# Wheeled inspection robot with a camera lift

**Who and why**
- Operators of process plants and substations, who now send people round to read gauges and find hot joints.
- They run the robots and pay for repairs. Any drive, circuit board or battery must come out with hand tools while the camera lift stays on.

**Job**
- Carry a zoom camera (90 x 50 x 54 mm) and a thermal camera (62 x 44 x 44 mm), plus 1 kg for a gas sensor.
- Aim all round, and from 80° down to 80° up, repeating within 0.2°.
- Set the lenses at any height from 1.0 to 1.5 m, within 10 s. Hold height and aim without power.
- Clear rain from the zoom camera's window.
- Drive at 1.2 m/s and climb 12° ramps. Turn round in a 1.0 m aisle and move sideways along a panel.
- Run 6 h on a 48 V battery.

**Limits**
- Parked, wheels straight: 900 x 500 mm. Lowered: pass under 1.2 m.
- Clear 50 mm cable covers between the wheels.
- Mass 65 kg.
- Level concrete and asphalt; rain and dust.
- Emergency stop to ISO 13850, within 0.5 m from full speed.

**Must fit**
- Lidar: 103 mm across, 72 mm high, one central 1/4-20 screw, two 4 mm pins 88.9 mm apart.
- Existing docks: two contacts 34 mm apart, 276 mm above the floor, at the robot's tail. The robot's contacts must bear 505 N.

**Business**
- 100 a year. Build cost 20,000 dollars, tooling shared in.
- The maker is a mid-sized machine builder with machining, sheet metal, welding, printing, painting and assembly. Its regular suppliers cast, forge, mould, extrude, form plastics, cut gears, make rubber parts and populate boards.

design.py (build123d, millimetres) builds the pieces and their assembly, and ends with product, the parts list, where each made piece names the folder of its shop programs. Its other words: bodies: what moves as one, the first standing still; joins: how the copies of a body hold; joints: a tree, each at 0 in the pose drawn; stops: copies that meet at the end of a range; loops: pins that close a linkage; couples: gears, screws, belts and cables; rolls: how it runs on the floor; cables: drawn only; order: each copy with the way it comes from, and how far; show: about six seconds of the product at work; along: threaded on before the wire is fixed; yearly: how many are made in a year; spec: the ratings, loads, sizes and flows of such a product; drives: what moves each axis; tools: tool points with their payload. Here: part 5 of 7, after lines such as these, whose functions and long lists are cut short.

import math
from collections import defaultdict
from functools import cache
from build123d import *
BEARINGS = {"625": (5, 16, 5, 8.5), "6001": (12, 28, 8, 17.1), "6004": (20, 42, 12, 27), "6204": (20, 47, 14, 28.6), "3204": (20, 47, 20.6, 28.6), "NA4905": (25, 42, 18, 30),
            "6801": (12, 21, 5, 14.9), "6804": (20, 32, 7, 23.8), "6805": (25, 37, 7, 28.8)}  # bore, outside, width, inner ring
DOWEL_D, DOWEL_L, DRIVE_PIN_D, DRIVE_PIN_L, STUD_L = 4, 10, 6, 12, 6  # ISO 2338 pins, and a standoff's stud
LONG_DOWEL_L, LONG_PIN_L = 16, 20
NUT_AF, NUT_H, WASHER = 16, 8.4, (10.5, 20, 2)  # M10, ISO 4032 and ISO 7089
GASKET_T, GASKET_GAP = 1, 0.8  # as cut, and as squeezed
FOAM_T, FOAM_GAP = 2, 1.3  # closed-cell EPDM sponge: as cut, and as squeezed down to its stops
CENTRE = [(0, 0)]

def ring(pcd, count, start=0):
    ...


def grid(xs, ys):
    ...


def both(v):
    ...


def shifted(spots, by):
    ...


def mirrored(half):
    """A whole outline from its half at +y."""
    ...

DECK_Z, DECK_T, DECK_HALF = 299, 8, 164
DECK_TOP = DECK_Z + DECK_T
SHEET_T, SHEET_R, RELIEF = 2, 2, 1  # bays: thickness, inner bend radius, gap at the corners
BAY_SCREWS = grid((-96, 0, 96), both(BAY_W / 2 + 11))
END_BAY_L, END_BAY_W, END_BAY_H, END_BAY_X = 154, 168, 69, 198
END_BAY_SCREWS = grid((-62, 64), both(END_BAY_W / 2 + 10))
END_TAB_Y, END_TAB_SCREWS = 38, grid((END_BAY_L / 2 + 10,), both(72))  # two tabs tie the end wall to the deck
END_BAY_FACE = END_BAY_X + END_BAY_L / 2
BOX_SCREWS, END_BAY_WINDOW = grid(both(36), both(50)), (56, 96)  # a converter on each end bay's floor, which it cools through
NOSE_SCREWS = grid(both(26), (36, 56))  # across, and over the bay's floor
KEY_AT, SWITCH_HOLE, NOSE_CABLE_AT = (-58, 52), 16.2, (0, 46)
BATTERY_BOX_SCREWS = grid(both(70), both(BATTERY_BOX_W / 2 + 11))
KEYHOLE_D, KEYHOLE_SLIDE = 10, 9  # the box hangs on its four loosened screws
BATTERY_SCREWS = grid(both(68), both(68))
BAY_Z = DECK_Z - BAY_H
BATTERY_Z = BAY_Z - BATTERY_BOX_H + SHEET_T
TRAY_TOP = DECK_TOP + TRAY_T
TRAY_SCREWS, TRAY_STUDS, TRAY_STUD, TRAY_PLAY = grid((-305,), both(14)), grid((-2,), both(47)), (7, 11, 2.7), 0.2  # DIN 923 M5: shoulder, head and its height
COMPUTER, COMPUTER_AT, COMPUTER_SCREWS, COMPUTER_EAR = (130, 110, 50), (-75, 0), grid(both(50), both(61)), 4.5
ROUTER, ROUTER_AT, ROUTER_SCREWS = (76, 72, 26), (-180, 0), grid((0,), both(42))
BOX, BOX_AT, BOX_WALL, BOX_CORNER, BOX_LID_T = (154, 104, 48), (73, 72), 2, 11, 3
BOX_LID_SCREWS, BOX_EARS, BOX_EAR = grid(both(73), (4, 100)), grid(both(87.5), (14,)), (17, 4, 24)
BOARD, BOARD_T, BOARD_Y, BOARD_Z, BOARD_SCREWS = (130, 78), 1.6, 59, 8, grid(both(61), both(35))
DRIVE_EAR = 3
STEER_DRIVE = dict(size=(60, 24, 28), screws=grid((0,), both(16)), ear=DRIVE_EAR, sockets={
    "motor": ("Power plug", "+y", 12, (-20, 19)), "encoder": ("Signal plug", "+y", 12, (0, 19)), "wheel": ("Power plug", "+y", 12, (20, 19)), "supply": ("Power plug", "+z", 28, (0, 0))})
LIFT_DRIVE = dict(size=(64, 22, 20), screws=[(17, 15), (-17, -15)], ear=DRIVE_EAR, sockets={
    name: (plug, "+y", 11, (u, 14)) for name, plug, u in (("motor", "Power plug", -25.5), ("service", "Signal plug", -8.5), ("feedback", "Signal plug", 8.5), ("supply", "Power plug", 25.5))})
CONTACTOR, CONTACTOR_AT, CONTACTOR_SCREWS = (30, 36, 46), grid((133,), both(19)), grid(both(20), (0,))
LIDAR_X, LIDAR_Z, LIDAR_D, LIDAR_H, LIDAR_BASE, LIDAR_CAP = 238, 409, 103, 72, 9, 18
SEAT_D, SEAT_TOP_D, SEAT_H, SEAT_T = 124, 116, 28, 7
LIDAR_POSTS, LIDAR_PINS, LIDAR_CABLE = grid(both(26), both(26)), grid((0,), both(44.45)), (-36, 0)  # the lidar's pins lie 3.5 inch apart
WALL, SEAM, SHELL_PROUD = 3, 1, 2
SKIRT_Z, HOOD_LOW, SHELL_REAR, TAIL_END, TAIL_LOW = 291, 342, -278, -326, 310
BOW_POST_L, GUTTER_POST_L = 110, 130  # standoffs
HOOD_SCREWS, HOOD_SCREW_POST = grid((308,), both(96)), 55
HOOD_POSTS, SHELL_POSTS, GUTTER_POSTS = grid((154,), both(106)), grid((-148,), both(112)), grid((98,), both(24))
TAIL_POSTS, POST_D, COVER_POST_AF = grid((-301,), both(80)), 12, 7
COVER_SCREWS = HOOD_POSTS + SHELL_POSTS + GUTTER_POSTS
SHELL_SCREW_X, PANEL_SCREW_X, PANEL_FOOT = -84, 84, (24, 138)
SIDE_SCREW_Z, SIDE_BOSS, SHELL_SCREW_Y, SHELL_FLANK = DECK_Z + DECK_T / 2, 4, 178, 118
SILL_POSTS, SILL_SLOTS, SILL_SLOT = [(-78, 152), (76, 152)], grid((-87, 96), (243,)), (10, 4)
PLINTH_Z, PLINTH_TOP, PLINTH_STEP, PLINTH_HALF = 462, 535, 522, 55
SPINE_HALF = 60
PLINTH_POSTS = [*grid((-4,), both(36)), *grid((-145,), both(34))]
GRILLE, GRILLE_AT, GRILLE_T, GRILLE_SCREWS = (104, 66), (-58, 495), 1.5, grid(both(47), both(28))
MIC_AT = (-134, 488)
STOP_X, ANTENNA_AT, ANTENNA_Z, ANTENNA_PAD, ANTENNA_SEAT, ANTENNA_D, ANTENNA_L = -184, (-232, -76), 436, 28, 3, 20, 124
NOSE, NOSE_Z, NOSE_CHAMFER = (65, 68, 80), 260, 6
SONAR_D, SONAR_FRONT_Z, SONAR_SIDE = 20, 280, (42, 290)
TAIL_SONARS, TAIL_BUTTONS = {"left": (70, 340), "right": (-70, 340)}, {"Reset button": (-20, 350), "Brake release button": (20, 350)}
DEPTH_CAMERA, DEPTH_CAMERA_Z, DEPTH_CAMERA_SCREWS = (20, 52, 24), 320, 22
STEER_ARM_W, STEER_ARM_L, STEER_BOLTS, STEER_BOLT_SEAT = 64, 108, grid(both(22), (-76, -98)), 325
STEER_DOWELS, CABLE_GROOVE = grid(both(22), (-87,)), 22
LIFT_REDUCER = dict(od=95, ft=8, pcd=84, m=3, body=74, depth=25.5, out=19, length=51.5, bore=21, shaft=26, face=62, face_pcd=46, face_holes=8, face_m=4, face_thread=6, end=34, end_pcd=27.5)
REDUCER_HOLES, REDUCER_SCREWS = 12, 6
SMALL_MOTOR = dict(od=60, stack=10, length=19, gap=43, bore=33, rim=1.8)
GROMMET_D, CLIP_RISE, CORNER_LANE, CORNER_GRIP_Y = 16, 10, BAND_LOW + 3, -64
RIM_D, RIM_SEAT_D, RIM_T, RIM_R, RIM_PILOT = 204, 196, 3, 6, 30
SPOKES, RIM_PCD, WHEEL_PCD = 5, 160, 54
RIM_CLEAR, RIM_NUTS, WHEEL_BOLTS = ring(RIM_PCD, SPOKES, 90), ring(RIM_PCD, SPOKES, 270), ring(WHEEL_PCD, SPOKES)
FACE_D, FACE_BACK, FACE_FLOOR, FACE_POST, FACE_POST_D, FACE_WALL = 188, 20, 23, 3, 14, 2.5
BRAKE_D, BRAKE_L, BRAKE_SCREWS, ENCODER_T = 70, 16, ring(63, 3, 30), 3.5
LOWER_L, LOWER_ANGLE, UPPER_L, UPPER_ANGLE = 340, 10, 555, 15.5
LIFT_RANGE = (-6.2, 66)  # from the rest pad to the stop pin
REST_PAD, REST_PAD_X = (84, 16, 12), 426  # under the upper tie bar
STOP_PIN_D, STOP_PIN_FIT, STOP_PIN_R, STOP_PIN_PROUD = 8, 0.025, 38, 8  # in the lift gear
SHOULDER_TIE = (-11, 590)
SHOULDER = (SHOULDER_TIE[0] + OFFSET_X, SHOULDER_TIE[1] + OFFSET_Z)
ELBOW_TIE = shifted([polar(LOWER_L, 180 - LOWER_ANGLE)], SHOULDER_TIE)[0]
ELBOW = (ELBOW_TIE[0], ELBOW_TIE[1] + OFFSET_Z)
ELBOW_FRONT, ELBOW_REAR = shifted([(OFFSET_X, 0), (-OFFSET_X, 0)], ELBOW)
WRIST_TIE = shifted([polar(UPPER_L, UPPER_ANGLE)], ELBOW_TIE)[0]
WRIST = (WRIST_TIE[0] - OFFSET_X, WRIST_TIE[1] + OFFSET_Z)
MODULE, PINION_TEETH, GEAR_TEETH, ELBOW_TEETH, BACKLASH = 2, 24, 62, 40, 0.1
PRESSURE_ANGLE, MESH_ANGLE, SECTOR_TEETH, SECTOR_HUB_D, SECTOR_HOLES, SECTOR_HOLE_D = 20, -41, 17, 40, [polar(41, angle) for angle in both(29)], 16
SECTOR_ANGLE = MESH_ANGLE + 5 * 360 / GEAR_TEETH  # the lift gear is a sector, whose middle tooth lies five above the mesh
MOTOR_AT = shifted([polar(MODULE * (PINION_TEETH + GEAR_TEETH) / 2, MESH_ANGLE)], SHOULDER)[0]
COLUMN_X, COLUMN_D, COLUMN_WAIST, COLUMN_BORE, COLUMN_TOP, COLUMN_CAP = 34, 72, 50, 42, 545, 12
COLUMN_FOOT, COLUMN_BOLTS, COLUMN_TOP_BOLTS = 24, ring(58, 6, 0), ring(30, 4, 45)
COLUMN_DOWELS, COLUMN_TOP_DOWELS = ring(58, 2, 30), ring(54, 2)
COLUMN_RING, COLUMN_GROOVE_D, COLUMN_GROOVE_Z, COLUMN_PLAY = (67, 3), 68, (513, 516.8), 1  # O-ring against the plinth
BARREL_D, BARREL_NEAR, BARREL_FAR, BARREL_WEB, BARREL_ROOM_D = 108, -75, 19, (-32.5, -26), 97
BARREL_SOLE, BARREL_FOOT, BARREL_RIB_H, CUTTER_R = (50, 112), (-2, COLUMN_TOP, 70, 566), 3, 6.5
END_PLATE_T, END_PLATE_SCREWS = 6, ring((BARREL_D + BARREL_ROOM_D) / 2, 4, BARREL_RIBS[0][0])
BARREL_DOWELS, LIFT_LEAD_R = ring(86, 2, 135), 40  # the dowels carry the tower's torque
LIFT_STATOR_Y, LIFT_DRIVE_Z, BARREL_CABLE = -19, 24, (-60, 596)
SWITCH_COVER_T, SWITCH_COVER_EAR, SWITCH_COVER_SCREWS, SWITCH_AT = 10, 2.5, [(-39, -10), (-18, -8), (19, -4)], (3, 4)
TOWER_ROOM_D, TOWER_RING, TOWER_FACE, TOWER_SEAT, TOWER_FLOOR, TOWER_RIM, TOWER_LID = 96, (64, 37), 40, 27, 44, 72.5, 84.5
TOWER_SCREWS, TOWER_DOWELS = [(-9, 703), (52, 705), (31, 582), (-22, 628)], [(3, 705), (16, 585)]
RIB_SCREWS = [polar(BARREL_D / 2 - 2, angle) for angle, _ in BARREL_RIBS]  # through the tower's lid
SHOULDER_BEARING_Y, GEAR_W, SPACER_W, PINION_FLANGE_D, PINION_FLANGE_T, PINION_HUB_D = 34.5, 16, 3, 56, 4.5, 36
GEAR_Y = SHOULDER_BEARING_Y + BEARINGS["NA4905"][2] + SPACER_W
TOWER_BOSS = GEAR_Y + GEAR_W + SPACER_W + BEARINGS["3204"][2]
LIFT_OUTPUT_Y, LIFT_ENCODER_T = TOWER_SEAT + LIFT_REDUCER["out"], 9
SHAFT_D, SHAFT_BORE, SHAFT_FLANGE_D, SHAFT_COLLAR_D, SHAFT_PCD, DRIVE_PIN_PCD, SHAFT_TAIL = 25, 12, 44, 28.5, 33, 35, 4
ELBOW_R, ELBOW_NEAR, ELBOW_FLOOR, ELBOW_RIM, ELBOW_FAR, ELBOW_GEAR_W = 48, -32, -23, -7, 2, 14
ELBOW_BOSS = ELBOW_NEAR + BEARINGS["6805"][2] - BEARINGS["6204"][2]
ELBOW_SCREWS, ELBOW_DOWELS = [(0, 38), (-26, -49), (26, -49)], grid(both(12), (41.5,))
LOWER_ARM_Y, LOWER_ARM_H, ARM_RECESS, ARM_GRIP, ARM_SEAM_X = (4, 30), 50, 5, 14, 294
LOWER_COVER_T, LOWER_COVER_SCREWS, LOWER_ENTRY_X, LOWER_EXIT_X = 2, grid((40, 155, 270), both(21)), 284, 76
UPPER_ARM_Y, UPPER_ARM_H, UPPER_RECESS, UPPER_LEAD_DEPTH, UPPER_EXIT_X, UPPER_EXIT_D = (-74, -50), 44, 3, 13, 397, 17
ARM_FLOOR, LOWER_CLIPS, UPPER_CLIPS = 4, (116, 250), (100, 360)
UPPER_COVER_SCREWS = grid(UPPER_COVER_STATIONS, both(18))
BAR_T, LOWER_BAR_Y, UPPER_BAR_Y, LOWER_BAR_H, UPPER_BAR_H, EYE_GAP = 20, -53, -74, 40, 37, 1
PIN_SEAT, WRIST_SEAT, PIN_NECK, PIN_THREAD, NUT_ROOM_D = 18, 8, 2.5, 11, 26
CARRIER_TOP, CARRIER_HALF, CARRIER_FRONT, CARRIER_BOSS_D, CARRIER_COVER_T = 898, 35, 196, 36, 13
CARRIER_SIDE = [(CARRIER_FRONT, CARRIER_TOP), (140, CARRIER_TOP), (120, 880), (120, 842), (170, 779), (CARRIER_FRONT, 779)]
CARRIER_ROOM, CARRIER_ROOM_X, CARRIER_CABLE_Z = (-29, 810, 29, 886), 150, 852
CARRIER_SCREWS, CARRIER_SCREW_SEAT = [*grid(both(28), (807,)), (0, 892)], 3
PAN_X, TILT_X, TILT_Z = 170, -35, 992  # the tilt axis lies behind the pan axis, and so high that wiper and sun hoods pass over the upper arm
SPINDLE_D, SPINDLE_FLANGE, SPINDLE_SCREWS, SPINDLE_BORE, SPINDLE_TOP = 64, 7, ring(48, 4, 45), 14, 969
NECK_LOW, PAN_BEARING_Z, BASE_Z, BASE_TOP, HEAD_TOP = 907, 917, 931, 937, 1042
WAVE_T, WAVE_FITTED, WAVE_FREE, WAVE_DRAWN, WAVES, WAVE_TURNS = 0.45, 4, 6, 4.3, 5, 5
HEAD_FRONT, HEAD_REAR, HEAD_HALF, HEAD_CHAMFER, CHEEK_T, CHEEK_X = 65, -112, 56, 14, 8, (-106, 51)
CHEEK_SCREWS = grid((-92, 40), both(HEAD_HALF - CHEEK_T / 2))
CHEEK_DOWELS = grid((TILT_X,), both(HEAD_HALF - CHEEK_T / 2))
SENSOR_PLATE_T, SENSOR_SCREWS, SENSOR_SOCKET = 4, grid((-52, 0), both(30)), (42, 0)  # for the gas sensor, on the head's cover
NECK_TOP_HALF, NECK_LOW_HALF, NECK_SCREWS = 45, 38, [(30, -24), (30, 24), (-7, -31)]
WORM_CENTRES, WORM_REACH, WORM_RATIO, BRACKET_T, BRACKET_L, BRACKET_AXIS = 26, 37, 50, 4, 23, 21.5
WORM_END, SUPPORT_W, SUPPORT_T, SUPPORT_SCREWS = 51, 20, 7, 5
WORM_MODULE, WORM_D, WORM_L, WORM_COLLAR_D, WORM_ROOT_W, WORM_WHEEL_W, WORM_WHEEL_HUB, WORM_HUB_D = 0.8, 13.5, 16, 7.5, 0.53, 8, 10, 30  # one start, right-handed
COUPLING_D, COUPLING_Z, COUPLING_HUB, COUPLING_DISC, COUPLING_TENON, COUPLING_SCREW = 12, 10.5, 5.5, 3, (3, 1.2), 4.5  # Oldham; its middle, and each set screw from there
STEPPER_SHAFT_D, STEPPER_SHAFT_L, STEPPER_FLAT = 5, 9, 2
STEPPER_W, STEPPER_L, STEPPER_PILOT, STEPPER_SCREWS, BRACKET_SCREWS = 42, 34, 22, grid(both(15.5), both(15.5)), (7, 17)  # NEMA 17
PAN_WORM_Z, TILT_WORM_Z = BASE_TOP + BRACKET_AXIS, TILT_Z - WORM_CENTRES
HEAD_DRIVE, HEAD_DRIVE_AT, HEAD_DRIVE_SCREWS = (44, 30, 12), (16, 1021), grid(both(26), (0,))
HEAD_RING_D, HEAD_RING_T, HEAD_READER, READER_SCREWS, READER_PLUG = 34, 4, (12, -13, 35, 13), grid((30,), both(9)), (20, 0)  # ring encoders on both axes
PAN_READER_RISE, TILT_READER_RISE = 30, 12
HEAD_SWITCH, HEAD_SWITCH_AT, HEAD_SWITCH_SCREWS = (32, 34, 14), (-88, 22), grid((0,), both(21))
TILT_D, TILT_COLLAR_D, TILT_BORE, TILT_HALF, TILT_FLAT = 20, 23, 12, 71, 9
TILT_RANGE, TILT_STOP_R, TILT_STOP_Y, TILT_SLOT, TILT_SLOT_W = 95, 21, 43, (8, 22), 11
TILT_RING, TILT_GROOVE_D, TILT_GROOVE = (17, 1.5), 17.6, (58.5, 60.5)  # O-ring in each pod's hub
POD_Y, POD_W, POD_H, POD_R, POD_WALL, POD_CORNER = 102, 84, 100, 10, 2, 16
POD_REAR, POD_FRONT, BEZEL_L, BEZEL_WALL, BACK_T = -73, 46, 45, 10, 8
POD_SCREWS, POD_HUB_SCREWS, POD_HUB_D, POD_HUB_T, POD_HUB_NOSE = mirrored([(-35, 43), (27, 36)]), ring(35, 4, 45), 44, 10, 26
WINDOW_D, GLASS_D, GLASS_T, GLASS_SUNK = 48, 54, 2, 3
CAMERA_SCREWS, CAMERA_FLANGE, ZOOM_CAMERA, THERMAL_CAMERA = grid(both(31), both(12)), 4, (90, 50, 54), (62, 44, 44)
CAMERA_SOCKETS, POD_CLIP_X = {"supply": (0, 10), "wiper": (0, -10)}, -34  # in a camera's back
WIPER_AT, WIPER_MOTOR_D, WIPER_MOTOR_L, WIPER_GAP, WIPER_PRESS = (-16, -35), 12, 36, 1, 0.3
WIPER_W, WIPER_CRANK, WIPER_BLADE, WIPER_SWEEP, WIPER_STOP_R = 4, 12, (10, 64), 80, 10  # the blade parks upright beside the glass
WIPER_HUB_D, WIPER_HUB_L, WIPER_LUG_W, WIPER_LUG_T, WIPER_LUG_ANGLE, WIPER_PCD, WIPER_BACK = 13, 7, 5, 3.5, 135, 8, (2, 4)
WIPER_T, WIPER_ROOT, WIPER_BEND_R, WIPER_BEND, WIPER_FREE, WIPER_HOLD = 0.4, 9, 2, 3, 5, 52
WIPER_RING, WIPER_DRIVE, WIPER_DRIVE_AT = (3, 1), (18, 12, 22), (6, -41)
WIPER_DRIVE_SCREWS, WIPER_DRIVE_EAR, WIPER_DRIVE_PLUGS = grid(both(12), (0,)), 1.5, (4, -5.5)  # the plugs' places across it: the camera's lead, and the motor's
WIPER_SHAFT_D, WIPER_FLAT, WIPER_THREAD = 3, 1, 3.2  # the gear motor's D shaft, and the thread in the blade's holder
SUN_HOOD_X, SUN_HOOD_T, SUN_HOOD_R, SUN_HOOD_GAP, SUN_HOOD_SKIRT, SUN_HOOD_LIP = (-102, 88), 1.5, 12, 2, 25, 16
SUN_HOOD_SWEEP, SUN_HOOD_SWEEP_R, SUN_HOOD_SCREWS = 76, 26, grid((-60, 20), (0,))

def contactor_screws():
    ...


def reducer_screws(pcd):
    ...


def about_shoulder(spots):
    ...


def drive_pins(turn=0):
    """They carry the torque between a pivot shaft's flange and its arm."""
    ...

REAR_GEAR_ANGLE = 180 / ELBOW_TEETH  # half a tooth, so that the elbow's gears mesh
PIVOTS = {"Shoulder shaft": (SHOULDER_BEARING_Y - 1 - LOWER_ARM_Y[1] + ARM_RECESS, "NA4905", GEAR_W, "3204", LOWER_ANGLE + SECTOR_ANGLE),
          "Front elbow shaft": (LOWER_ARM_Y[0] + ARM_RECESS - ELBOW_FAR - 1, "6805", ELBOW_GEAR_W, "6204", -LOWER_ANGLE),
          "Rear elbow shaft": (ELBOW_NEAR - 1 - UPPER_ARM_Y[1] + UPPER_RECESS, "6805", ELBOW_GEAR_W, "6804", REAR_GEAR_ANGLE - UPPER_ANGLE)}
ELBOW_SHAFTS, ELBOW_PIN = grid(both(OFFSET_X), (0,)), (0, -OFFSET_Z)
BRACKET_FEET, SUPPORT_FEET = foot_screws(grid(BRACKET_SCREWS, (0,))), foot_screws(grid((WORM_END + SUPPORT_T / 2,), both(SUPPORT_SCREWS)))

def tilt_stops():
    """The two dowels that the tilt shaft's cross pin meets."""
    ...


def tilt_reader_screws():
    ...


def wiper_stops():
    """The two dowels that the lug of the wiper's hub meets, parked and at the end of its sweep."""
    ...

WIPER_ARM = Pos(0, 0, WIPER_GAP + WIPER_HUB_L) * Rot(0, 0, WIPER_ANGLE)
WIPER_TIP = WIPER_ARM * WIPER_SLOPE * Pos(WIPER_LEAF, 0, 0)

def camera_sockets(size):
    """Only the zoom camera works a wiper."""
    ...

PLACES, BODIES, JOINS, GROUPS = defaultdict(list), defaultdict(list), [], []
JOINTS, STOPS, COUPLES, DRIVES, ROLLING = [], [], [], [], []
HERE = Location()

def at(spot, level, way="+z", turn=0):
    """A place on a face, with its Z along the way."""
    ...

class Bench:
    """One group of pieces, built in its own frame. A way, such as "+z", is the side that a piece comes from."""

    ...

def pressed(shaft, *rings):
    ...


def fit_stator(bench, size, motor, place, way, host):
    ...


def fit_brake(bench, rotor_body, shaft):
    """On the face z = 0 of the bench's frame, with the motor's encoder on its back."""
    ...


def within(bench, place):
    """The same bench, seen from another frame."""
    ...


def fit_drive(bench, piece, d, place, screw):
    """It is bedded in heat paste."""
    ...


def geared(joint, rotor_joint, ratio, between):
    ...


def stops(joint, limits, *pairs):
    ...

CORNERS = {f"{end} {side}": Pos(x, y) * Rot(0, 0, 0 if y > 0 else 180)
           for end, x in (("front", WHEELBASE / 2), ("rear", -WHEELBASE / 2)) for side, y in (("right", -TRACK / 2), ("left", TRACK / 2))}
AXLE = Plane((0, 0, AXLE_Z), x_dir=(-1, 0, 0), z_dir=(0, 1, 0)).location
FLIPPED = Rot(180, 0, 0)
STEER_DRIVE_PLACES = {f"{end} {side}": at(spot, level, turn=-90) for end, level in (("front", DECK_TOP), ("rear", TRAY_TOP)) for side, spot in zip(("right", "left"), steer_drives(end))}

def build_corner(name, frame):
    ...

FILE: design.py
def fit_wheel(robot, name, frame):
    body, axle = f"{name} wheel", frame * AXLE
    halves = []
    for side, place in (("outer", axle * Rot(0, 0, 180)), ("inner", axle * Rot(0, 0, 180) * FLIPPED)):
        halves.append(half := Bench(f"{name} {side} rim", place, body))
        half.several("Clinch nut M5", [at(spot, RIM_T) for spot in RIM_NUTS], "+z", join=(half.put("Rim half"), "press"))
    wheel = Bench(f"{name} wheel", axle, body)
    ROLLING.append([body, wheel.put("Tyre")])
    wheel.mount(halves[0], "+z", 60)
    wheel.mount(halves[1], "-z", 60)
    wheel.screws("Cap", 5, 10, RIM_CLEAR, -RIM_T, "-z")
    side = within(robot, axle)
    side.body = body
    side.mount(wheel, "+z", 90)
    side.screws("Cap", 6, 12, ring(WHEEL_PCD, SPOKES, 180), RIM_T, "+z")
    side.put("Wheel face")
    side.screws("Cap", 5, 12, RIM_NUTS, RIM_T + FACE_POST, "+z")


# ---------------------------------------------------------------- head
HEAD = Pos(PAN_X, 0, 0)
PODS = {"right": HEAD * Pos(TILT_X, -POD_Y, TILT_Z), "left": HEAD * Pos(TILT_X, POD_Y, TILT_Z)}
CAMERA, CAMERAS = at(CENTRE[0], POD_FRONT + BEZEL_L - BEZEL_WALL, "+x"), {"right": ("Thermal", THERMAL_CAMERA), "left": ("Daylight", ZOOM_CAMERA)}
PAN_MOTOR, TILT_MOTOR = at((WORM_CENTRES, PAN_WORM_Z), -WORM_REACH, "+x"), at((-WORM_CENTRES, TILT_WORM_Z), TILT_X - WORM_REACH, "+x")


def fit_stepper(base, joint, place, bracket_feet, support_feet):
    """The greased worm runs in two bearings of its own. An Oldham coupling takes up its offset from the motor's shaft, and keeps its thrust off the motor."""
    rotor_body, facing = f"{joint} rotor", Rot(0, 0, 180 if joint == "pan" else 90)
    motor, support, stepper = (Bench(f"{joint} {name}", HEAD * place, "head") for name in ("motor", "worm support", "stepper"))
    case, shaft = stepper.step([stepper.copy("Stepper motor"), stepper.copy("Stepper shaft", facing, rotor_body)])
    middle = facing * Pos(0, 0, COUPLING_Z)
    set_screw = lambda bench, z: within(bench, middle).put("Set screw M3x4", at((0, z), STEPPER_FLAT + 4, "+x"), "+x", 20, rotor_body)
    stepper.step([stepper.copy(piece, where, rotor_body) for piece, where in (("Coupling hub", middle * FLIPPED), ("Coupling disc", middle), ("Coupling hub", middle))], travel=20)
    set_screw(stepper, -COUPLING_SCREW)
    first = motor.bearing("625", CENTRE[0], BRACKET_L, "+z", motor.put("Motor bracket"), rotor_body)
    second = support.bearing("625", CENTRE[0], WORM_END, "-z", support.put("Worm support", Pos(0, 0, WORM_END)), rotor_body)
    worm = support.put("Worm", facing, "-z", body=rotor_body)
    pressed(worm, first, second)  # a sleeve backs each inner ring, through the support's bore and the bracket's
    motor.mount(support, "+z", 20)
    motor.mount(stepper, "-z", 40)
    motor.screws("Cap", 3, 8, STEPPER_SCREWS, BRACKET_T, "+z")
    set_screw(motor, COUPLING_SCREW)
    base.mount(motor, "+z")
    length = 12 if joint == "pan" else 20
    base.screws("Button", 4, length, bracket_feet, BASE_Z, "-z")
    base.screws("Cap", 3, length, support_feet, BASE_Z, "-z")
    motor.hinge(rotor_body, "head", rotor_body, (0, 0, 0), "+z")
    DRIVES.append({"joint": joint, "by": [case, shaft], "rated": 3, "peak": 5, "speed": 60 if joint == "pan" else 30, "brake": False})
    return worm


def fit_worm_wheel(bench, place, way):
    wheel = bench.put("Worm wheel", place, way, 110)
    within(bench, place).put("Set screw M4x6", at((0, (WORM_WHEEL_W + WORM_WHEEL_HUB) / 2), TILT_FLAT + 6, "+x"), "+x", 12)
    return wheel


def build_cheek(side, sign):
    """Gives the bench, the bearing's inner ring and the cheek."""
    inner = sign * (HEAD_HALF - CHEEK_T)
    cheek, inward = Bench(f"{side} cheek", HEAD, "head"), "-y" if sign > 0 else "+y"
    wall = cheek.put(f"{side.title()} cheek", Pos(0, inner, 0))
    inner_ring = cheek.bearing("6804", (TILT_X, TILT_Z), inner, inward, wall, "pods")
    cheek.put("Stepper drive", at(HEAD_DRIVE_AT, inner, inward), inward)
    cheek.screws("Cap", 3, 8, shifted(HEAD_DRIVE_SCREWS, HEAD_DRIVE_AT), inner - sign * DRIVE_EAR, inward)
    cheek.put("Head seal", Pos(0, sign * (HEAD_HALF - CHEEK_T / 2), 0), travel=110, join=(wall, "glue"))
    return cheek, inner_ring, wall


def fit_wiper(face):
    """On the motor's shaft; z = 0 is the glass. Gives the hub."""
    face.body = "wiper"
    hub = face.put("Wiper hub", Pos(0, 0, WIPER_GAP), travel=20)
    face.put("Set screw M3x5", at((0, WIPER_GAP + WIPER_HUB_L / 2), WIPER_FLAT + 5, "+x"), "+x", 12)
    arm = Bench("wiper arm", face.frame, "wiper")
    arm.step([arm.copy("Wiper blade"), arm.copy("Wiper rubber")])
    arm.put("Wiper arm", WIPER_ARM, travel=20)
    within(arm, WIPER_TIP).screws("Cap", 2, 3, CENTRE, WIPER_T, "+z")
    face.mount(arm, "+z", 20)
    within(face, WIPER_ARM).screws("Cap", 2, 4, ring(WIPER_PCD, 2), WIPER_T, "+z")
    return hub

def fit_pod(head, side):
    frame, front, hand = PODS[side], POD_FRONT + BEZEL_L, FLIPPED if side == "right" else HERE
    screws = [(-y if side == "right" else y, z) for y, z in POD_SCREWS]
    pod = Bench(f"{side} pod", frame * hand, "pods")
    barrel = pod.put("Pod tube")
    pod.put("Pod hub", at(CENTRE[0], POD_WALL - POD_W / 2, "+y"), [(0, 12, 0), (70, 0, 0)])
    pod.screws("Button", 3, 10, POD_HUB_SCREWS, -POD_W / 2, "-y")  # the hub is bedded in flange sealant
    pod.put("Cable clip", at((POD_CLIP_X, 0), POD_WALL - POD_W / 2, "+y"), [(0, 4, 0), (-70, 0, 0)], join=(barrel, "glue"))  # holds the lead aside while the camera slides in
    for level, way in ((POD_FRONT - GASKET_GAP, "+x"), (POD_REAR + GASKET_GAP, "-x")):
        pod.put("Pod gasket", at(CENTRE[0], level, way), way, 20, join=(barrel, "glue"))
    head.put("O-ring 17", at((TILT_X, TILT_Z), math.copysign(sum(TILT_GROOVE) / 2, frame.position.Y), "+y"), "+y" if side == "left" else "-y", 25, "pods")
    head.mount(pod, "+y" if side == "left" else "-y", 40)
    rest = within(head, HEAD.inverse() * frame)
    rest.body = "pods"
    rest.put("Set screw M5x12", at(((POD_WALL + POD_HUB_T / 2 - POD_W / 2) * (1 if side == "left" else -1), 0), TILT_FLAT + 12, "+x"), "+x", 30)
    kind, size = CAMERAS[side]
    eye = Bench(f"{side} camera", frame, "pods")
    rim = eye.put(f"{kind} bezel", hand)
    eye.put(f"{kind} window", at(CENTRE[0], front - GLASS_SUNK, "+x"), "-x", join=(rim, "glue"))
    if side == "left":
        place = at(WIPER_AT, front - GLASS_SUNK, "+x")
        pins = eye.dowels("Dowel", wiper_stops(), front - DOWEL_L / 2, "+x", rim)
        eye.put("O-ring 3", place * Pos(0, 0, 0.65), "-x", 20)
        case, shaft = eye.step([eye.copy("Wiper motor", place), eye.copy("Wiper shaft", place, "wiper")], "-x")
        JOINS.append([case, rim, "glue"])
        hub = fit_wiper(within(eye, at(WIPER_AT, front, "+x")))
        eye.put("Wiper drive", at(WIPER_DRIVE_AT, front - BEZEL_WALL, "-x"), "-x")
        eye.screws("Cap", 2, 4, shifted(WIPER_DRIVE_SCREWS, WIPER_DRIVE_AT), front - BEZEL_WALL - WIPER_DRIVE_EAR, "-x")
        eye.hinge("wiper", "pods", "wiper", (front, *WIPER_AT), "-x", (0, WIPER_SWEEP))
        stops("wiper", (0, WIPER_SWEEP), *[(hub, pin) for pin in pins])
        DRIVES.append({"joint": "wiper", "by": [case, shaft], "rated": 0.06, "peak": 0.2, "speed": 180, "brake": False})
    camera = eye.put(f"{kind} camera", CAMERA, "-x")
    eye.screws("Cap", 3, 8, CAMERA_SCREWS, front - BEZEL_WALL - CAMERA_FLANGE, "-x")
    rest.mount(eye, "+x", 90)
    rest.screws("Cap", 3, 40, screws, POD_FRONT + 34, "+x")
    within(rest, CAMERA).plugs(camera_sockets(size), camera, (0, 0, -110))  # through the pod's open back
    rest.put("Pod back", hand, "-x", 30)
    rest.screws("Cap", 3, 10, screws, POD_REAR - 4, "-x")
    rest.screws("Button", 3, 6, SUN_HOOD_SCREWS, -POD_H / 2, "-z")
    rest.several("Hood spacer", [at(spot, POD_H / 2) for spot in SUN_HOOD_SCREWS], "+z")
    rest.put("Sun hood")
    rest.screws("Button", 3, 8, SUN_HOOD_SCREWS, POD_H / 2 + SUN_HOOD_GAP + SUN_HOOD_T, "+z")


def build_head():
    head = Bench("head", HEAD, "carrier")
    carrier = head.put("Carrier")
    capsule, _ = head.step([head.copy("Slip ring", at(CENTRE[0], CARRIER_TOP)), head.copy("Slip ring rotor", at(CENTRE[0], CARRIER_TOP), "head")])
    JOINS.append([capsule, carrier, "glue"])
    spindle = head.put("Pan spindle")
    head.screws("Cap", 5, 10, SPINDLE_SCREWS, CARRIER_TOP + 3, "+z")

    base = Bench("head base", HEAD, "head")
    floor = base.put("Head base")
    pressed(spindle, base.bearing("6805", CENTRE[0], PAN_BEARING_Z, "-z", floor, "carrier"))
    upper = base.bearing("6805", CENTRE[0], BASE_TOP, "+z", floor, "carrier")
    JOINS.append([upper, spindle, "glue"])  # the wave spring preloads the pair, and the retaining compound sets under that load
    base.put("Ethernet switch", at(HEAD_SWITCH_AT, BASE_TOP))
    base.screws("Cap", 3, 8, shifted(HEAD_SWITCH_SCREWS, HEAD_SWITCH_AT), BASE_TOP + DRIVE_EAR, "+z")
    base.several(f"Reader standoff {PAN_READER_RISE}", [at(spot, BASE_TOP) for spot in READER_SCREWS], "+z")
    worms = [fit_stepper(base, *unit) for unit in zip(("pan", "tilt"), (PAN_MOTOR, TILT_MOTOR), BRACKET_FEET, SUPPORT_FEET)]
    (left, left_ring, left_wall), (right, right_ring, _) = build_cheek("left", 1), build_cheek("right", -1)
    ends = left.dowels("Long dowel", tilt_stops(), HEAD_HALF - 1, "-y", left_wall)
    reading = CHEEK_T - HEAD_HALF + TILT_READER_RISE + BOARD_T
    right.several(f"Reader standoff {TILT_READER_RISE}", [at(spot, CHEEK_T - HEAD_HALF, "+y") for spot in tilt_reader_screws()], "+y")
    right.put("Head encoder reader", at((TILT_X, TILT_Z), reading, "-y", -90), "+y", 20)
    right.screws("Button", 3, 6, tilt_reader_screws(), reading, "+y")
    axle = Bench("tilt shaft", HEAD, "pods")
    shaft = axle.put("Tilt shaft", at((TILT_X, TILT_Z), 0, "+y"))
    tilt_wheel = fit_worm_wheel(axle, at((TILT_X, TILT_Z), -WORM_CENTRES, "+y"), "-y")
    axle.put("Head encoder ring", at((TILT_X, TILT_Z), -WORM_CENTRES - WORM_WHEEL_W / 2, "-y"), "-y", 60, join=(shaft, "glue"))
    (cross,) = axle.dowels("Long pin", [(TILT_X, TILT_STOP_Y)], TILT_Z + TILT_BORE / 2, "+z", shaft)
    axle.put("Tilt spacer", at((TILT_X, TILT_Z), CHEEK_T - HEAD_HALF, "+y"), "-y")
    pressed(shaft, left_ring, right_ring)
    for sign, way in ((-1, "-y"), (1, "+y")):
        axle.bush(TILT_BORE, (TILT_X, TILT_Z), sign * TILT_HALF, way, shaft)
    base.mount(left, "+y", 40)
    base.screws("Button", 4, 12, [s for s in CHEEK_SCREWS if s[1] > 0], BASE_Z, "-z")
    base.mount(axle, "-y")
    base.mount(right, "-y", 40)
    base.several("Dowel", [at(spot, BASE_TOP - DOWEL_L / 2) for spot in CHEEK_DOWELS], "-z", join=(floor, "press"))
    base.screws("Button", 4, 12, [s for s in CHEEK_SCREWS if s[1] < 0], BASE_Z, "-z")

    head.put("Head neck", body="head")
    head.mount(base, "+z", 60)
    head.screws("Tapping", 2.9, 13, NECK_SCREWS, BASE_TOP, "+z", "head")
    head.put("Wave spring", at(CENTRE[0], BASE_TOP), travel=40)
    head.put("Circlip 25", at(CENTRE[0], BASE_TOP + WAVE_FITTED), travel=40, join=(spindle, "snap"))
    pan_wheel = fit_worm_wheel(head, at(CENTRE[0], PAN_WORM_Z, "-z"), "+z")
    head.put("Head encoder ring", at(CENTRE[0], PAN_WORM_Z + WORM_WHEEL_W / 2), travel=30, join=(spindle, "glue"))
    head.put("Head encoder reader", at(CENTRE[0], BASE_TOP + PAN_READER_RISE), travel=20, body="head")
    head.screws("Button", 3, 6, READER_SCREWS, BASE_TOP + PAN_READER_RISE + BOARD_T, "+z", "head")
    head.bush(SPINDLE_BORE, CENTRE[0], SPINDLE_TOP, "+z", spindle)
    roof = Bench("head roof", HEAD, "head")
    roof.put("Head cover")
    roof.put("Service socket", at(SENSOR_SOCKET, HEAD_TOP), travel=40)  # the gas sensor's
    roof.put("Socket nut M12", at(SENSOR_SOCKET, HEAD_TOP - WALL, "-z"), "-z", 30)
    head.mount(roof, "+z", 120)
    head.put("Sensor plate", travel=30, body="head")
    head.screws("Button", 4, 16, CHEEK_SCREWS, HEAD_TOP + SENSOR_PLATE_T, "+z", "head")
    for side in PODS:
        fit_pod(head, side)
    head.hinge("pan", "carrier", "head", (0, 0, BASE_Z), "+z")
    head.hinge("tilt", "head", "pods", (TILT_X, 0, TILT_Z), "-y", both(TILT_RANGE))
    stops("tilt", both(TILT_RANGE), *[(cross, end) for end in ends])
    for joint, worm, wheel in zip(("pan", "tilt"), worms, (pan_wheel, tilt_wheel)):
        COUPLES.append({"follows": f"{joint} rotor", "drive": joint, "ratio": -WORM_RATIO, "between": [worm, wheel]})
    return head


# ---------------------------------------------------------------- lift
def upright(spot, angle=0):
    """The place of a piece that is drawn about a pivot, raised at +X by the angle."""
    return Pos(spot[0], 0, spot[1]) * Rot(0, -angle, 0)


MOTOR, LOWER_ARM, UPPER_ARM = upright(MOTOR_AT), upright(ELBOW_FRONT, -LOWER_ANGLE), upright(ELBOW_REAR, UPPER_ANGLE)
LIFT_DRIVE_PLACE = at((0, LIFT_DRIVE_Z), BARREL_NEAR, "+y")


def fit_gear(bench, shaft_place, shaft, gear, body, stop=False):
    """Shaft, spacer, gear, spacer and the flange's pins, along the shaft's Z. A stop pin is pressed in beforehand, with the gear flat on the anvil."""
    view, (flange, first, wide, _, turn) = within(bench, shaft_place), PIVOTS[shaft]
    view.body, start = body, BEARINGS[first][2] + SPACER_W
    copy = view.put(shaft, way="-z", travel=80)
    view.put("Shoulder spacer", Pos(0, 0, start - SPACER_W))
    if stop:
        aside = Bench(gear.lower(), view.frame * Pos(0, 0, start), body)
        wheel = aside.put(gear)
        aside.dowels("Stop pin", [(STOP_PIN_R, 0)], wide + STOP_PIN_PROUD - LONG_PIN_L, "+z", wheel)
        view.mount(aside, "+z", 60)
    else:
        wheel = view.put(gear, Pos(0, 0, start))
    JOINS.append([wheel, copy, "glue"])
    view.put("Elbow spacer", Pos(0, 0, start + wide))
    view.several("Drive pin", [at(spot, -1 - flange - DRIVE_PIN_L / 2) for spot in drive_pins(turn)], "-z", 20, join=(copy, "press"))
    return copy, wheel


def build_shoulder():
    r, pinion_angle = LIFT_REDUCER, 180 + MESH_ANGLE + 180 / PINION_TEETH
    seat_place, face = at(CENTRE[0], TOWER_SEAT, "+y"), LIFT_OUTPUT_Y + 1 - r["length"]
    gear = Bench("lift reducer", MOTOR, "lift rotor")
    _, output, wave = gear.step([gear.copy("Lift reducer housing", seat_place, "chassis"), gear.copy("Lift reducer output", seat_place * Rot(0, 0, -pinion_angle), "lift pinion"), gear.copy("Lift reducer input", seat_place)])
    shaft = gear.put("Lift rotor shaft", at(CENTRE[0], face, "-y"), "-y")
    rotor = gear.put("Small motor rotor", at(CENTRE[0], LIFT_STATOR_Y, "+y"), "-y", join=(shaft, "glue"))
    gear.screws("Cap", 3, 20, reducer_screws(r["end_pcd"]), LIFT_STATOR_Y - 2, "-y")

    tower = Bench("tower", upright(SHOULDER))
    near = tower.bearing("NA4905", CENTRE[0], SHOULDER_BEARING_Y, "-y", tower.put("Tower"), "lower arm")
    tower.several("Dowel", [at(spot, TOWER_RIM - DOWEL_L / 2, "+y") for spot in about_shoulder(TOWER_DOWELS)], "+y", join=("Tower-1", "press"))
    lid = Bench("tower lid", upright(SHOULDER))
    far = lid.bearing("3204", CENTRE[0], TOWER_BOSS, "+y", lid.put("Tower lid"), "lower arm")

    shoulder = Bench("shoulder", MOTOR)
    barrel = shoulder.put("Barrel")
    stator = fit_stator(shoulder, "Small", SMALL_MOTOR, at(CENTRE[0], LIFT_STATOR_Y, "+y"), "+y", barrel)
    shoulder.dowels("Drive pin", BARREL_DOWELS, BARREL_FAR - DRIVE_PIN_L / 2, "+y", barrel)
    shoulder.mount(tower, "+y", 40)
    shoulder.mount(gear, "+y", 140)
    shoulder.screws("Cap", r["m"], 25, ring(r["pcd"], REDUCER_HOLES), TOWER_SEAT + r["ft"], "+y")
    fit_brake(within(shoulder, at(CENTRE[0], BARREL_WEB[0], "-y")), "lift rotor", shaft)
    stub = shoulder.put("Pinion shaft", at(CENTRE[0], LIFT_OUTPUT_Y, "+y", -pinion_angle), "+y", body="lift pinion")
    shoulder.screws("Cap", r["face_m"], 10, ring(r["face_pcd"], r["face_holes"], pinion_angle), LIFT_OUTPUT_Y + PINION_FLANGE_T, "+y", "lift pinion")
    pinion = shoulder.put("Lift pinion", at(CENTRE[0], GEAR_Y, "+y", -pinion_angle), "+y", body="lift pinion", join=(stub, "glue"))
    shoulder.put("Circlip 20", at(CENTRE[0], GEAR_Y + GEAR_W, "+y"), "+y", 15, "lift pinion", (stub, "snap"))

    pivot = within(shoulder, MOTOR.inverse() * upright(SHOULDER))
    axle, wheel = fit_gear(pivot, at(CENTRE[0], SHOULDER_BEARING_Y, "+y", -SECTOR_ANGLE), "Shoulder shaft", "Lift gear", "lower arm", stop=True)
    pressed(axle, near, far)
    pivot.mount(lid, "+y", 30)
    pivot.screws("Cap", 4, 16, about_shoulder(TOWER_SCREWS), TOWER_RIM + 8, "+y")
    shoulder.screws("Cap", 3, 16, RIB_SCREWS, TOWER_RIM + 8, "+y")
    pivot.put("Circlip 20", at(CENTRE[0], TOWER_BOSS, "+y"), "+y", 15, "lower arm", (axle, "snap"))
    _, magnet = pivot.step([pivot.copy("Lift encoder", at(CENTRE[0], TOWER_BOSS, "+y", 180)), pivot.copy("Lift encoder plug", at(CENTRE[0], TOWER_BOSS + SHAFT_TAIL, "+y"), "lower arm")], "+y", 30)
    JOINS.append([magnet, axle, "glue"])
    pivot.screws("Cap", 3, 16, BRAKE_SCREWS, TOWER_BOSS + LIFT_ENCODER_T, "+y")
    column = Bench("column", Pos(COLUMN_X, 0, 0))
    post = column.put("Column")
    column.dowels("Drive pin", COLUMN_TOP_DOWELS, COLUMN_TOP - DRIVE_PIN_L / 2, "+z", post)
    column.dowels("Drive pin", COLUMN_DOWELS, DECK_TOP + DRIVE_PIN_L / 2, "-z", post)
    column.put("O-ring 67", at(CENTRE[0], sum(COLUMN_GROOVE_Z) / 2), travel=45, join=(post, "press"))
    foot = within(shoulder, MOTOR.inverse() * column.frame)
    foot.mount(column, "-z", 60)
    foot.screws("Cap", 6, 25, COLUMN_TOP_BOLTS, COLUMN_TOP - COLUMN_CAP, "-z")

    pivot.hinge("lift", "chassis", "lower arm", (0, 0, 0), "+y", LIFT_RANGE)
    stops("lift", LIFT_RANGE, ("Rest pad-1", "Barrel-1"), ("Stop pin-1", "Tower lid-1"))
    shoulder.hinge("lift pinion", "chassis", "lift pinion", (0, GEAR_Y, 0), "+y")
    shoulder.hinge("lift rotor", "chassis", "lift rotor", (0, LIFT_STATOR_Y, 0), "+y")
    COUPLES.append({"follows": "lift pinion", "drive": "lift", "ratio": -GEAR_TEETH / PINION_TEETH, "between": [pinion, wheel]})
    geared("lift pinion", "lift rotor", -160, [wave, output])
    DRIVES.append({"joint": "lift", "by": [stator, rotor], "rated": 100, "peak": 230, "speed": 10, "brake": True})
    return shoulder


def close_barrel(barrel):
    """The drive's leads are long enough to be plugged in with the end plate held beside the barrel."""
    end, outside = Bench("barrel end", MOTOR), BARREL_NEAR - END_PLATE_T
    end.put("Barrel end plate")
    end.put("Service socket", at(SWITCH_AT, outside, "-y"), "-y", 40)
    end.put("Socket nut M12", at(SWITCH_AT, BARREL_NEAR, "+y"), "+y", 30)
    drive = fit_drive(end, "Lift drive", LIFT_DRIVE, LIFT_DRIVE_PLACE, 8)
    within(end, LIFT_DRIVE_PLACE).plugs(LIFT_DRIVE["sockets"], drive, (0, 0, 30))
    barrel.mount(end, "-y", 40)  # it is bedded in flange sealant
    barrel.screws("Button", 3, 12, END_PLATE_SCREWS, outside, "-y")
    barrel.put("Plug cover", way="-y", travel=20)
    barrel.screws("Cap", 3, 8, SWITCH_COVER_SCREWS, outside - SWITCH_COVER_EAR, "-y")


def build_elbow():
    rear, front = ELBOW_SHAFTS
    elbow, lid = Bench("elbow", upright(ELBOW), "elbow"), Bench("elbow lid", upright(ELBOW), "elbow")
    case, top = elbow.put("Elbow case"), lid.put("Elbow lid")
    rear_rings = elbow.bearing("6805", rear, ELBOW_NEAR, "-y", case, "upper arm"), lid.bearing("6804", rear, ELBOW_FAR, "+y", top, "upper arm")
    front_rings = elbow.bearing("6204", front, ELBOW_BOSS, "-y", case, "lower arm"), lid.bearing("6805", front, ELBOW_FAR, "+y", top, "lower arm")
    elbow.several("Dowel", [at(spot, ELBOW_RIM - DOWEL_L / 2, "+y") for spot in ELBOW_DOWELS], "+y", join=(case, "press"))
    driven, driven_gear = fit_gear(elbow, at(rear, ELBOW_NEAR, "+y", -REAR_GEAR_ANGLE), "Rear elbow shaft", "Elbow gear", "upper arm")
    driving, driving_gear = fit_gear(lid, at(front, ELBOW_FAR, "-y"), "Front elbow shaft", "Elbow gear", "lower arm")
    pressed(driven, *rear_rings)
    pressed(driving, *front_rings)
    elbow.mount(lid, "+y", 60)
    elbow.screws("Cap", 5, 12, ELBOW_SCREWS, ELBOW_RIM + 3.5, "+y")
    elbow.put("Circlip 20", at(rear, ELBOW_FAR, "+y"), "+y", 15, "upper arm", (driven, "snap"))
    elbow.put("Circlip 20", at(front, ELBOW_BOSS, "-y"), "-y", 15, "lower arm", (driving, "snap"))
    elbow.put("Shaft cap", at(front, ELBOW_BOSS - SHAFT_TAIL, "-y"), "-y", 20, "lower arm", (driving, "glue"))
    COUPLES.append({"follows": "upper arm", "drive": "elbow", "ratio": 1, "between": [driven_gear, driving_gear]})
    return elbow


def build_bar(piece, frame, near, eyes):
    """An arm or tie bar with a pair of bearings in each eye (x, body of the pin)."""
    bar = Bench(piece.lower(), frame, piece.lower())
    host, wide = bar.put(piece), BEARINGS["6001"][2]
    for x, pin_body in eyes:
        for level in (near + wide, near):
            bar.bearing("6001", (x, 0), level, "-y", host, pin_body)
    return bar


def build_lift():
    shoulder, wide, (low, high) = build_shoulder(), 2 * BEARINGS["6001"][2], LIFT_RANGE
    lift = Bench("lift")
    lift.mount(shoulder, "+z")
    lower = Bench("lower arm", LOWER_ARM, "lower arm")
    channel, floor, lid = lower.put("Lower arm"), LOWER_ARM_Y[0] + ARM_FLOOR, LOWER_ARM_Y[1] + LOWER_COVER_T
    lower.several("Cable clip", [at((x, 0), floor, "+y") for x in LOWER_CLIPS], "+y", join=(channel, "glue"))
    lift.mount(lower, "-y", 120)
    arm, bolts = within(lift, LOWER_ARM), ring(SHAFT_PCD, 4, 45)
    arm.screws("Cap", 6, 20, shifted(bolts, (LOWER_L, 0)), LOWER_ARM_Y[1] - ARM_RECESS - ARM_GRIP, "-y", "lower arm")
    lift.mount(build_elbow(), "-y", 40)
    arm.screws("Cap", 6, 20, bolts, LOWER_ARM_Y[0] + ARM_RECESS + ARM_GRIP, "+y", "lower arm")

    def spacers(level, *pins):
        for spot, body in pins:
            lift.put("Pin spacer", at(spot, level + wide, "+y"), "-y", 30, body)

    def nut(spot, body):
        face = ELBOW_NEAR + PIN_SEAT
        lift.put("Washer M10", at(spot, face, "+y"), "+y", 20, body)
        lift.put("Nut M10", at(spot, face + WASHER[2], "+y"), "+y", 20, body)

    spacers(LOWER_BAR_Y, (ELBOW_TIE, "elbow"), (SHOULDER_TIE, "chassis"))
    lift.mount(build_bar("Lower tie bar", upright(ELBOW_TIE, -LOWER_ANGLE), LOWER_BAR_Y, [(0, "elbow"), (LOWER_L, "chassis")]), "-y", 50)
    lift.put("Shoulder pin", at(SHOULDER_TIE, LOWER_BAR_Y, "-y"), "-y", 60)
    nut(SHOULDER_TIE, "chassis")
    lift.mount(build_bar("Upper arm", UPPER_ARM, UPPER_ARM_Y[0], [(UPPER_L, "carrier")]), "-y", 30)
    arm = within(lift, UPPER_ARM)
    arm.body = "upper arm"
    arm.screws("Cap", 6, 25, bolts, UPPER_ARM_Y[1] - UPPER_RECESS - ARM_GRIP, "-y")
    arm.several("Cable clip", [at((x, 0), UPPER_ARM_Y[1] - ARM_FLOOR, "-y") for x in UPPER_CLIPS], "-y", join=("Upper arm-1", "glue"))
    spacers(UPPER_BAR_Y, (ELBOW_TIE, "elbow"))
    bar = build_bar("Upper tie bar", upright(ELBOW_TIE, UPPER_ANGLE), UPPER_BAR_Y, [(0, "elbow"), (UPPER_L, "carrier")])
    bar.put("Rest pad", at((REST_PAD_X, UPPER_BAR_Y + BAR_T / 2), -UPPER_BAR_H / 2, "-z"), "-z", 20, join=("Upper tie bar-1", "glue"))
    lift.mount(bar, "-y", 30)
    lift.put("Elbow pin", at(ELBOW_TIE, UPPER_BAR_Y, "-y"), "-y", 80, "elbow")
    nut(ELBOW_TIE, "elbow")
    lift.several("Pin spacer", [at(spot, UPPER_BAR_Y + wide, "+y") for spot in (WRIST, WRIST_TIE)], "+y", body="carrier")
    lift.mount(build_head(), "+y", 60)
    lift.several("Pivot pin", [at(spot, UPPER_BAR_Y, "-y") for spot in (WRIST, WRIST_TIE)], "-y", 50, "carrier")

    # The cables are threaded and plugged in now, through the open barrel, arms and carrier; then their seals and the covers go on.
    close_barrel(within(lift, MOTOR))
    lift.put("Column seal", at((COLUMN_X, 0), BARREL_FOOT[3] - 1), travel=12, join=("Barrel-1", "press"))
    lift.seal(6, BARREL_CABLE, MOTOR_AT[0] - BARREL_D / 2, "-x", "Barrel-1")
    lift.seal(6, (0, CARRIER_CABLE_Z), CARRIER_SIDE[2][0], "-x", "Carrier-1", "carrier")
    lift.put("Carrier cover", HEAD, "+x", 30, "carrier")
    lift.screws("Cap", 3, 8, CARRIER_SCREWS, CARRIER_FRONT + CARRIER_SCREW_SEAT, "+x", "carrier")
    arm.bush(SHAFT_BORE, CENTRE[0], UPPER_ARM_Y[0] + UPPER_LEAD_DEPTH, "-y", "Upper arm-1")
    arm.bush(UPPER_EXIT_D, (UPPER_EXIT_X, 0), UPPER_ARM_Y[1], "+y", "Upper arm-1")
    arm.put("Upper arm cover", way="-y", travel=20)
    arm.screws("Cap", 3, 12, UPPER_COVER_SCREWS, UPPER_ARM_Y[0] - 7, "-y")
    arm = within(lift, LOWER_ARM)
    arm.body = "lower arm"
    arm.seal(6, (LOWER_ENTRY_X, floor + CLIP_RISE), -LOWER_ARM_H / 2, "-z", channel)
    arm.put("Lower arm cover", at(CENTRE[0], lid, "-y"), [(0, 1, 0), (-40, 0, 0), (0, 30, 0)])
    arm.put("Grommet", at((LOWER_EXIT_X, 0), lid, "+y"), "+y", 15)
    arm.screws("Button", 3, 8, LOWER_COVER_SCREWS, lid, "+y")

    for name, on, spot, limits in (("elbow", "lower arm", ELBOW_FRONT, (-high, -low)), ("upper arm", "elbow", ELBOW_REAR, (-high, -low)), ("carrier", "upper arm", WRIST, (low, high)),
                                   ("lower tie bar", "chassis", SHOULDER_TIE, (low, high)), ("upper tie bar", "elbow", ELBOW_TIE, (-high, -low))):
        lift.hinge(name, on, name, (spot[0], 0, spot[1]), "+y", limits)
    return lift


# ---------------------------------------------------------------- body
BAY_FLOOR = DECK_Z - END_BAY_H
END_BAYS = {"front": Pos(END_BAY_X, 0, BAY_FLOOR), "rear": Rot(0, 0, 180) * Pos(END_BAY_X, 0, BAY_FLOOR)}


def build_lidar():
    lidar = Bench("lidar", Pos(LIDAR_X, 0, LIDAR_Z))
    lidar.several("Dowel", [at(spot, -DOWEL_L / 2) for spot in LIDAR_PINS], "+z", join=(lidar.put("Lidar seat"), "press"))
    lidar.step([lidar.copy(f"Lidar {part}") for part in ("base", "window", "cap")], travel=20)
    lidar.put("Lidar screw", at(CENTRE[0], -SEAT_T, "-z"), "-z", 30)
    lidar.several("Lidar standoff", [at(spot, -SEAT_T, "-z") for spot in LIDAR_POSTS], "-z")
    return lidar


def fit_standoffs(cover, formed_copy, piece, spots, length):
    """The piece is bonded in with a methacrylate adhesive."""
    cover.inserts(cover.put(piece, way="-z", join=(formed_copy, "glue")), spots, DECK_TOP + length, "-z")
    cover.several(f"Cover standoff {length}", [at(spot, DECK_TOP + length, "-z") for spot in spots], "-z")


def build_hood():
    hood = Bench("hood")
    fit_standoffs(hood, hood.put("Hood"), "Hood bow", HOOD_POSTS, BOW_POST_L)
    return hood


def build_shell():
    plinth = Bench("plinth")
    host = plinth.put("Plinth")
    plinth.inserts(host, PLINTH_POSTS, PLINTH_Z, "-z")
    plinth.step([plinth.copy(part, at((STOP_X, 0), PLINTH_TOP)) for part in ("Stop button body", "Stop button head")])
    plinth.put("Panel nut M16", at((STOP_X, 0), PLINTH_TOP - WALL, "-z"), "-z", 40)
    for sign, way in ((-1, "-y"), (1, "+y")):
        plinth.put("Speaker", at(GRILLE_AT, sign * PLINTH_HALF, way), way, 30, join=(host, "glue"))
        plinth.put("Grille", at(GRILLE_AT, sign * PLINTH_HALF, way), way, 20)
        plinth.screws("Tapping", 2.9, 9.5, shifted(GRILLE_SCREWS, GRILLE_AT), sign * (PLINTH_HALF + GRILLE_T), way)
        plinth.put("Microphone", at(MIC_AT, sign * SPINE_HALF, way), way, 20, join=(host, "glue"))
    shell = Bench("shell")
    cover = shell.put("Shell")
    fit_standoffs(shell, cover, "Shell bow", SHELL_POSTS, BOW_POST_L)
    fit_standoffs(shell, cover, "Seam gutter", GUTTER_POSTS, GUTTER_POST_L)
    for sign, inward in ((-1, "+y"), (1, "-y")):
        shell.put("Side block", Pos(SHELL_SCREW_X, sign * DECK_HALF, SIDE_SCREW_Z) * (FLIPPED if sign < 0 else HERE), inward, 20, join=(cover, "glue"))
    shell.mount(plinth, "+z", 60)
    shell.screws("Cap", 4, 12, PLINTH_POSTS, PLINTH_Z - WALL, "-z")
    shell.put("Antenna", at(ANTENNA_AT, ANTENNA_Z), travel=40)
    shell.put("Socket nut M12", at(ANTENNA_AT, ANTENNA_Z - ANTENNA_SEAT, "-z"), "-z", 20)
    return shell


def build_cover(piece, posts):
    cover = Bench(piece.lower())
    cover.inserts(cover.put(piece), posts, DECK_TOP, "-z")
    return cover

def build_tail():
    tail = build_cover("Tail cover", TAIL_POSTS)
    tail.several("Sonar", [at(spot, TAIL_END, "-x") for spot in TAIL_SONARS.values()], "-x", join=("Tail cover-1", "glue"))
    for button, spot in TAIL_BUTTONS.items():
        tail.put(button, at(spot, TAIL_END, "-x"), "-x", 40)
        tail.put("Panel nut M16", at(spot, TAIL_END + WALL, "+x"), "+x", 30)
    return tail


def build_nose():
    nose, (length, width, _) = Bench("nose", Pos(END_BAY_FACE, 0, 0)), NOSE
    host = nose.put("Nose")
    nose.inserts(host, shifted(NOSE_SCREWS, (0, BAY_FLOOR)), 0, "-x")
    nose.put("Depth camera", at((0, DEPTH_CAMERA_Z), length - WALL, "+x"), "-x", 70)
    nose.screws("Button", 3, 6, grid(both(DEPTH_CAMERA_SCREWS), (DEPTH_CAMERA_Z,)), length, "+x")
    for spot, level, way in (((0, SONAR_FRONT_Z), length, "+x"), (SONAR_SIDE, 1 - width / 2, "-y"), (SONAR_SIDE, width / 2 - 1, "+y")):
        nose.put("Sonar", at(spot, level, way), way, 25, join=(host, "glue"))
    return nose


def build_end_bay(end):
    bay, face = Bench(f"{end} bay", END_BAYS[end]), END_BAY_L / 2
    bay.put("End bay")
    if end == "front":
        bay.put("Grommet", at(NOSE_CABLE_AT, face, "+x"), "+x", 15)
        bay.mount(build_nose(), "+x", 30)
        key = at(KEY_AT, face, "+x")
        bay.step([bay.copy("Key switch", key), bay.copy("Switch key", key), bay.copy("Key tag", Pos(face + 28.5, *KEY_AT) * Rot(0, -35, 0))], "+x", 40)
    else:
        bay.put("Charging block", at(NOSE_CABLE_AT, face, "+x"), "+x", 20)
        bay.put("Charging socket", at(KEY_AT, face, "+x"), "+x", 40)
    bay.screws("Cap", 4, 10, NOSE_SCREWS, face - SHEET_T, "-x")
    bay.put("Panel nut M16", at(KEY_AT, face - SHEET_T, "-x"), "-x", 30)
    bay.put("Converter 24 V" if end == "front" else "Converter 12 V", Pos(0, 0, SHEET_T), [(-20, 0, 0), (0, 0, 80)])
    bay.screws("Button", 4, 8, BOX_SCREWS, 0, "-z")
    return bay


BOXES = {name: Plane((BOX_AT[0], side * BOX_AT[1], DECK_TOP), x_dir=(-side, 0, 0), z_dir=(0, side, 0)).location for name, side in (("Power", 1), ("Control", -1))}


def fit_board(robot, name):
    box = Bench(f"{name.lower()} box", BOXES[name])
    case = box.put("Board box")
    box.put(f"{name} board", at((0, BOARD_Y), BOARD_Z))
    box.screws("Cap", 3, 6, shifted(BOARD_SCREWS, (0, BOARD_Y)), BOARD_Z + BOARD_T, "+z")
    robot.mount(box, "+z", 60)
    within(robot, box.frame).screws("Cap", 5, 10, BOX_EARS, BOX_EAR[1], "+y")
    return case


def close_box(robot, name, case):
    """Through the side panel's opening, when all its leads are plugged in."""
    box, lid = within(robot, BOXES[name]), BOX[2] + FOAM_GAP
    box.put(f"{name} entry strip", travel=100, join=(case, "press"))
    cover = Bench(f"{name.lower()} box lid", BOXES[name])
    cover.put("Board box gasket", at(CENTRE[0], lid - FOAM_T), "-z", 20, join=(cover.put("Board box lid", at(CENTRE[0], lid)), "glue"))
    box.mount(cover, "+z", 70)
    box.screws("Button", 3, 10, BOX_LID_SCREWS, lid + BOX_LID_T, "+z")


def fit_steer_drives(bench, end, screw):
    return {fit_drive(bench, "Steering drive", STEER_DRIVE, place, screw): place for name, place in STEER_DRIVE_PLACES.items() if name.startswith(end)}


def fit_tray(robot):
    """It slides in through the open tail, under the shell and with the lift on; its plugs are pushed in from there."""
    drawer = Bench("service tray")
    drawer.put("Service tray")
    for piece, spot, screws in (("Computer", COMPUTER_AT, COMPUTER_SCREWS), ("Router", ROUTER_AT, ROUTER_SCREWS)):
        drawer.put(piece, at(spot, TRAY_TOP))
        drawer.screws("Cap", 4, 8, shifted(screws, spot), TRAY_TOP + COMPUTER_EAR, "+z")
    drives = fit_steer_drives(drawer, "rear", 6)
    robot.mount(drawer, "-x", 330)
    robot.screws("Cap", 4, 10, TRAY_SCREWS, TRAY_TOP, "+z")
    for drive, place in drives.items():
        within(robot, place).plugs(STEER_DRIVE["sockets"], drive, (0, 0, 18), (0, -100, 0))


def build_robot():
    robot = Bench("robot")
    robot.put("Deck plate")
    front_drives = fit_steer_drives(robot, "front", 8)
    robot.several("Contactor", [at(spot, DECK_TOP) for spot in CONTACTOR_AT], "+z")
    robot.screws("Cap", 4, 10, contactor_screws(), DECK_TOP + DRIVE_EAR, "+z")
    robot.several("Tray stud", [at(spot, DECK_TOP) for spot in TRAY_STUDS], "+z")
    cases = {name: fit_board(robot, name) for name in BOXES}
    robot.mount(build_lidar(), "+z", 60)
    robot.screws("Cap", 5, 16, shifted(LIDAR_POSTS, (LIDAR_X, 0)), DECK_Z, "-z")
    for end, frame in END_BAYS.items():
        robot.mount(build_end_bay(end), "-z", 80)
        within(robot, frame).screws("Cap", 5, 8, END_BAY_SCREWS + END_TAB_SCREWS, END_BAY_H - SHEET_T, "-z")
    for name, frame in CORNERS.items():
        corner, housing = build_corner(name, frame)
        robot.mount(corner, "+y" if "left" in name else "-y", 180)
        within(robot, frame).dowels("Long pin", STEER_DOWELS, DECK_Z + 1, "+z", housing)
        within(robot, frame).screws("Cap", 6, 25, STEER_BOLTS, STEER_BOLT_SEAT, "+z")
    for drive, place in front_drives.items():
        within(robot, place).plugs(STEER_DRIVE["sockets"], drive, (0, 0, 16))

    robot.mount(build_shell(), "+z", 190)
    for sign, way in ((-1, "-y"), (1, "+y")):
        robot.screws("Button", 4, 20, [(SHELL_SCREW_X, SIDE_SCREW_Z)], sign * SHELL_SCREW_Y, way)
    robot.several(f"Cover standoff {HOOD_SCREW_POST}", [at(spot, DECK_TOP) for spot in HOOD_SCREWS], "+z")
    robot.mount(build_hood(), "+z", 190)
    robot.screws("Button", 4, 10, HOOD_SCREWS, DECK_TOP + HOOD_SCREW_POST + WALL, "+z")
    robot.screws("Button", 4, 16, COVER_SCREWS, DECK_Z, "-z", travel=70)
    # The lift's three leads hang through the deck, and are led from below through its side windows to the open boxes.
    robot.mount(build_lift(), "+z", 250)
    robot.screws("Cap", 8, 20, shifted(COLUMN_BOLTS, (COLUMN_X, 0)), DECK_Z, "-z")
    fit_tray(robot)
    robot.mount(build_tail(), "-x", 60)
    robot.screws("Button", 4, 16, TAIL_POSTS, DECK_Z, "-z", travel=70)

    bay, floor_screws = Bench("centre bay", Pos(0, 0, BAY_Z)), [(y, x) for x, y in BATTERY_BOX_SCREWS]
    bay.several("Clinch nut M5", [at(spot, SHEET_T) for spot in floor_screws], "+z", join=(bay.put("Centre bay"), "press"))
    robot.mount(bay, "-z", 120)
    robot.screws("Cap", 5, 8, BAY_SCREWS, DECK_Z - SHEET_T, "-z")
    box = Bench("battery box", Pos(0, 0, BATTERY_Z))
    box.put("Battery box", at(CENTRE[0], -SHEET_T, turn=90))
    box.put("Battery", travel=80)
    box.screws("Cap", 6, 10, BATTERY_SCREWS, -SHEET_T, "-z")
    # The battery's lead hangs down through the bay and is plugged in under it. The box is raised, slid on to its keyholes and screwed tight.
    robot.screws("Cap", 5, 8, floor_screws, BAY_Z - SHEET_T, "-z")
    robot.mount(box, [(0, KEYHOLE_SLIDE, 0), (0, 0, -120)])
    for name, side, sign, way in (("Control", "Right", -1, "-y"), ("Power", "Left", 1, "+y")):
        close_box(robot, name, cases[name])
        robot.mount(build_cover(f"{side} side panel", [(PANEL_FOOT[0], sign * PANEL_FOOT[1])]), way, 100)
        robot.screws("Cap", 4, 12, [(PANEL_SCREW_X, SIDE_SCREW_Z)], sign * (DECK_HALF + SIDE_BOSS), way)
    robot.screws("Button", 4, 16, mirrored([PANEL_FOOT]), DECK_Z, "-z")
    robot.step([robot.copy("Right sill"), robot.copy("Left sill")], "-z", 80)
    robot.screws("Cap", 5, 12, mirrored(SILL_POSTS), DECK_Z - 5, "-z")
    for name, frame in CORNERS.items():
        fit_wheel(robot, name, frame)
    return robot


ROBOT = build_robot()


# ================================================================ what each piece is
ALU, SHEET, STEEL, GEAR_STEEL, NYLON, MOULDED = "aluminium 6061-T6", "aluminium 5052-H32", "steel C45", "case-hardening steel 16MnCr5", "PA12", "ASA"
TOUGH_STEEL, HARD_ALU = "alloy steel 42CrMo4", "aluminium 7075-T6"  # the steel is bought quenched and tempered
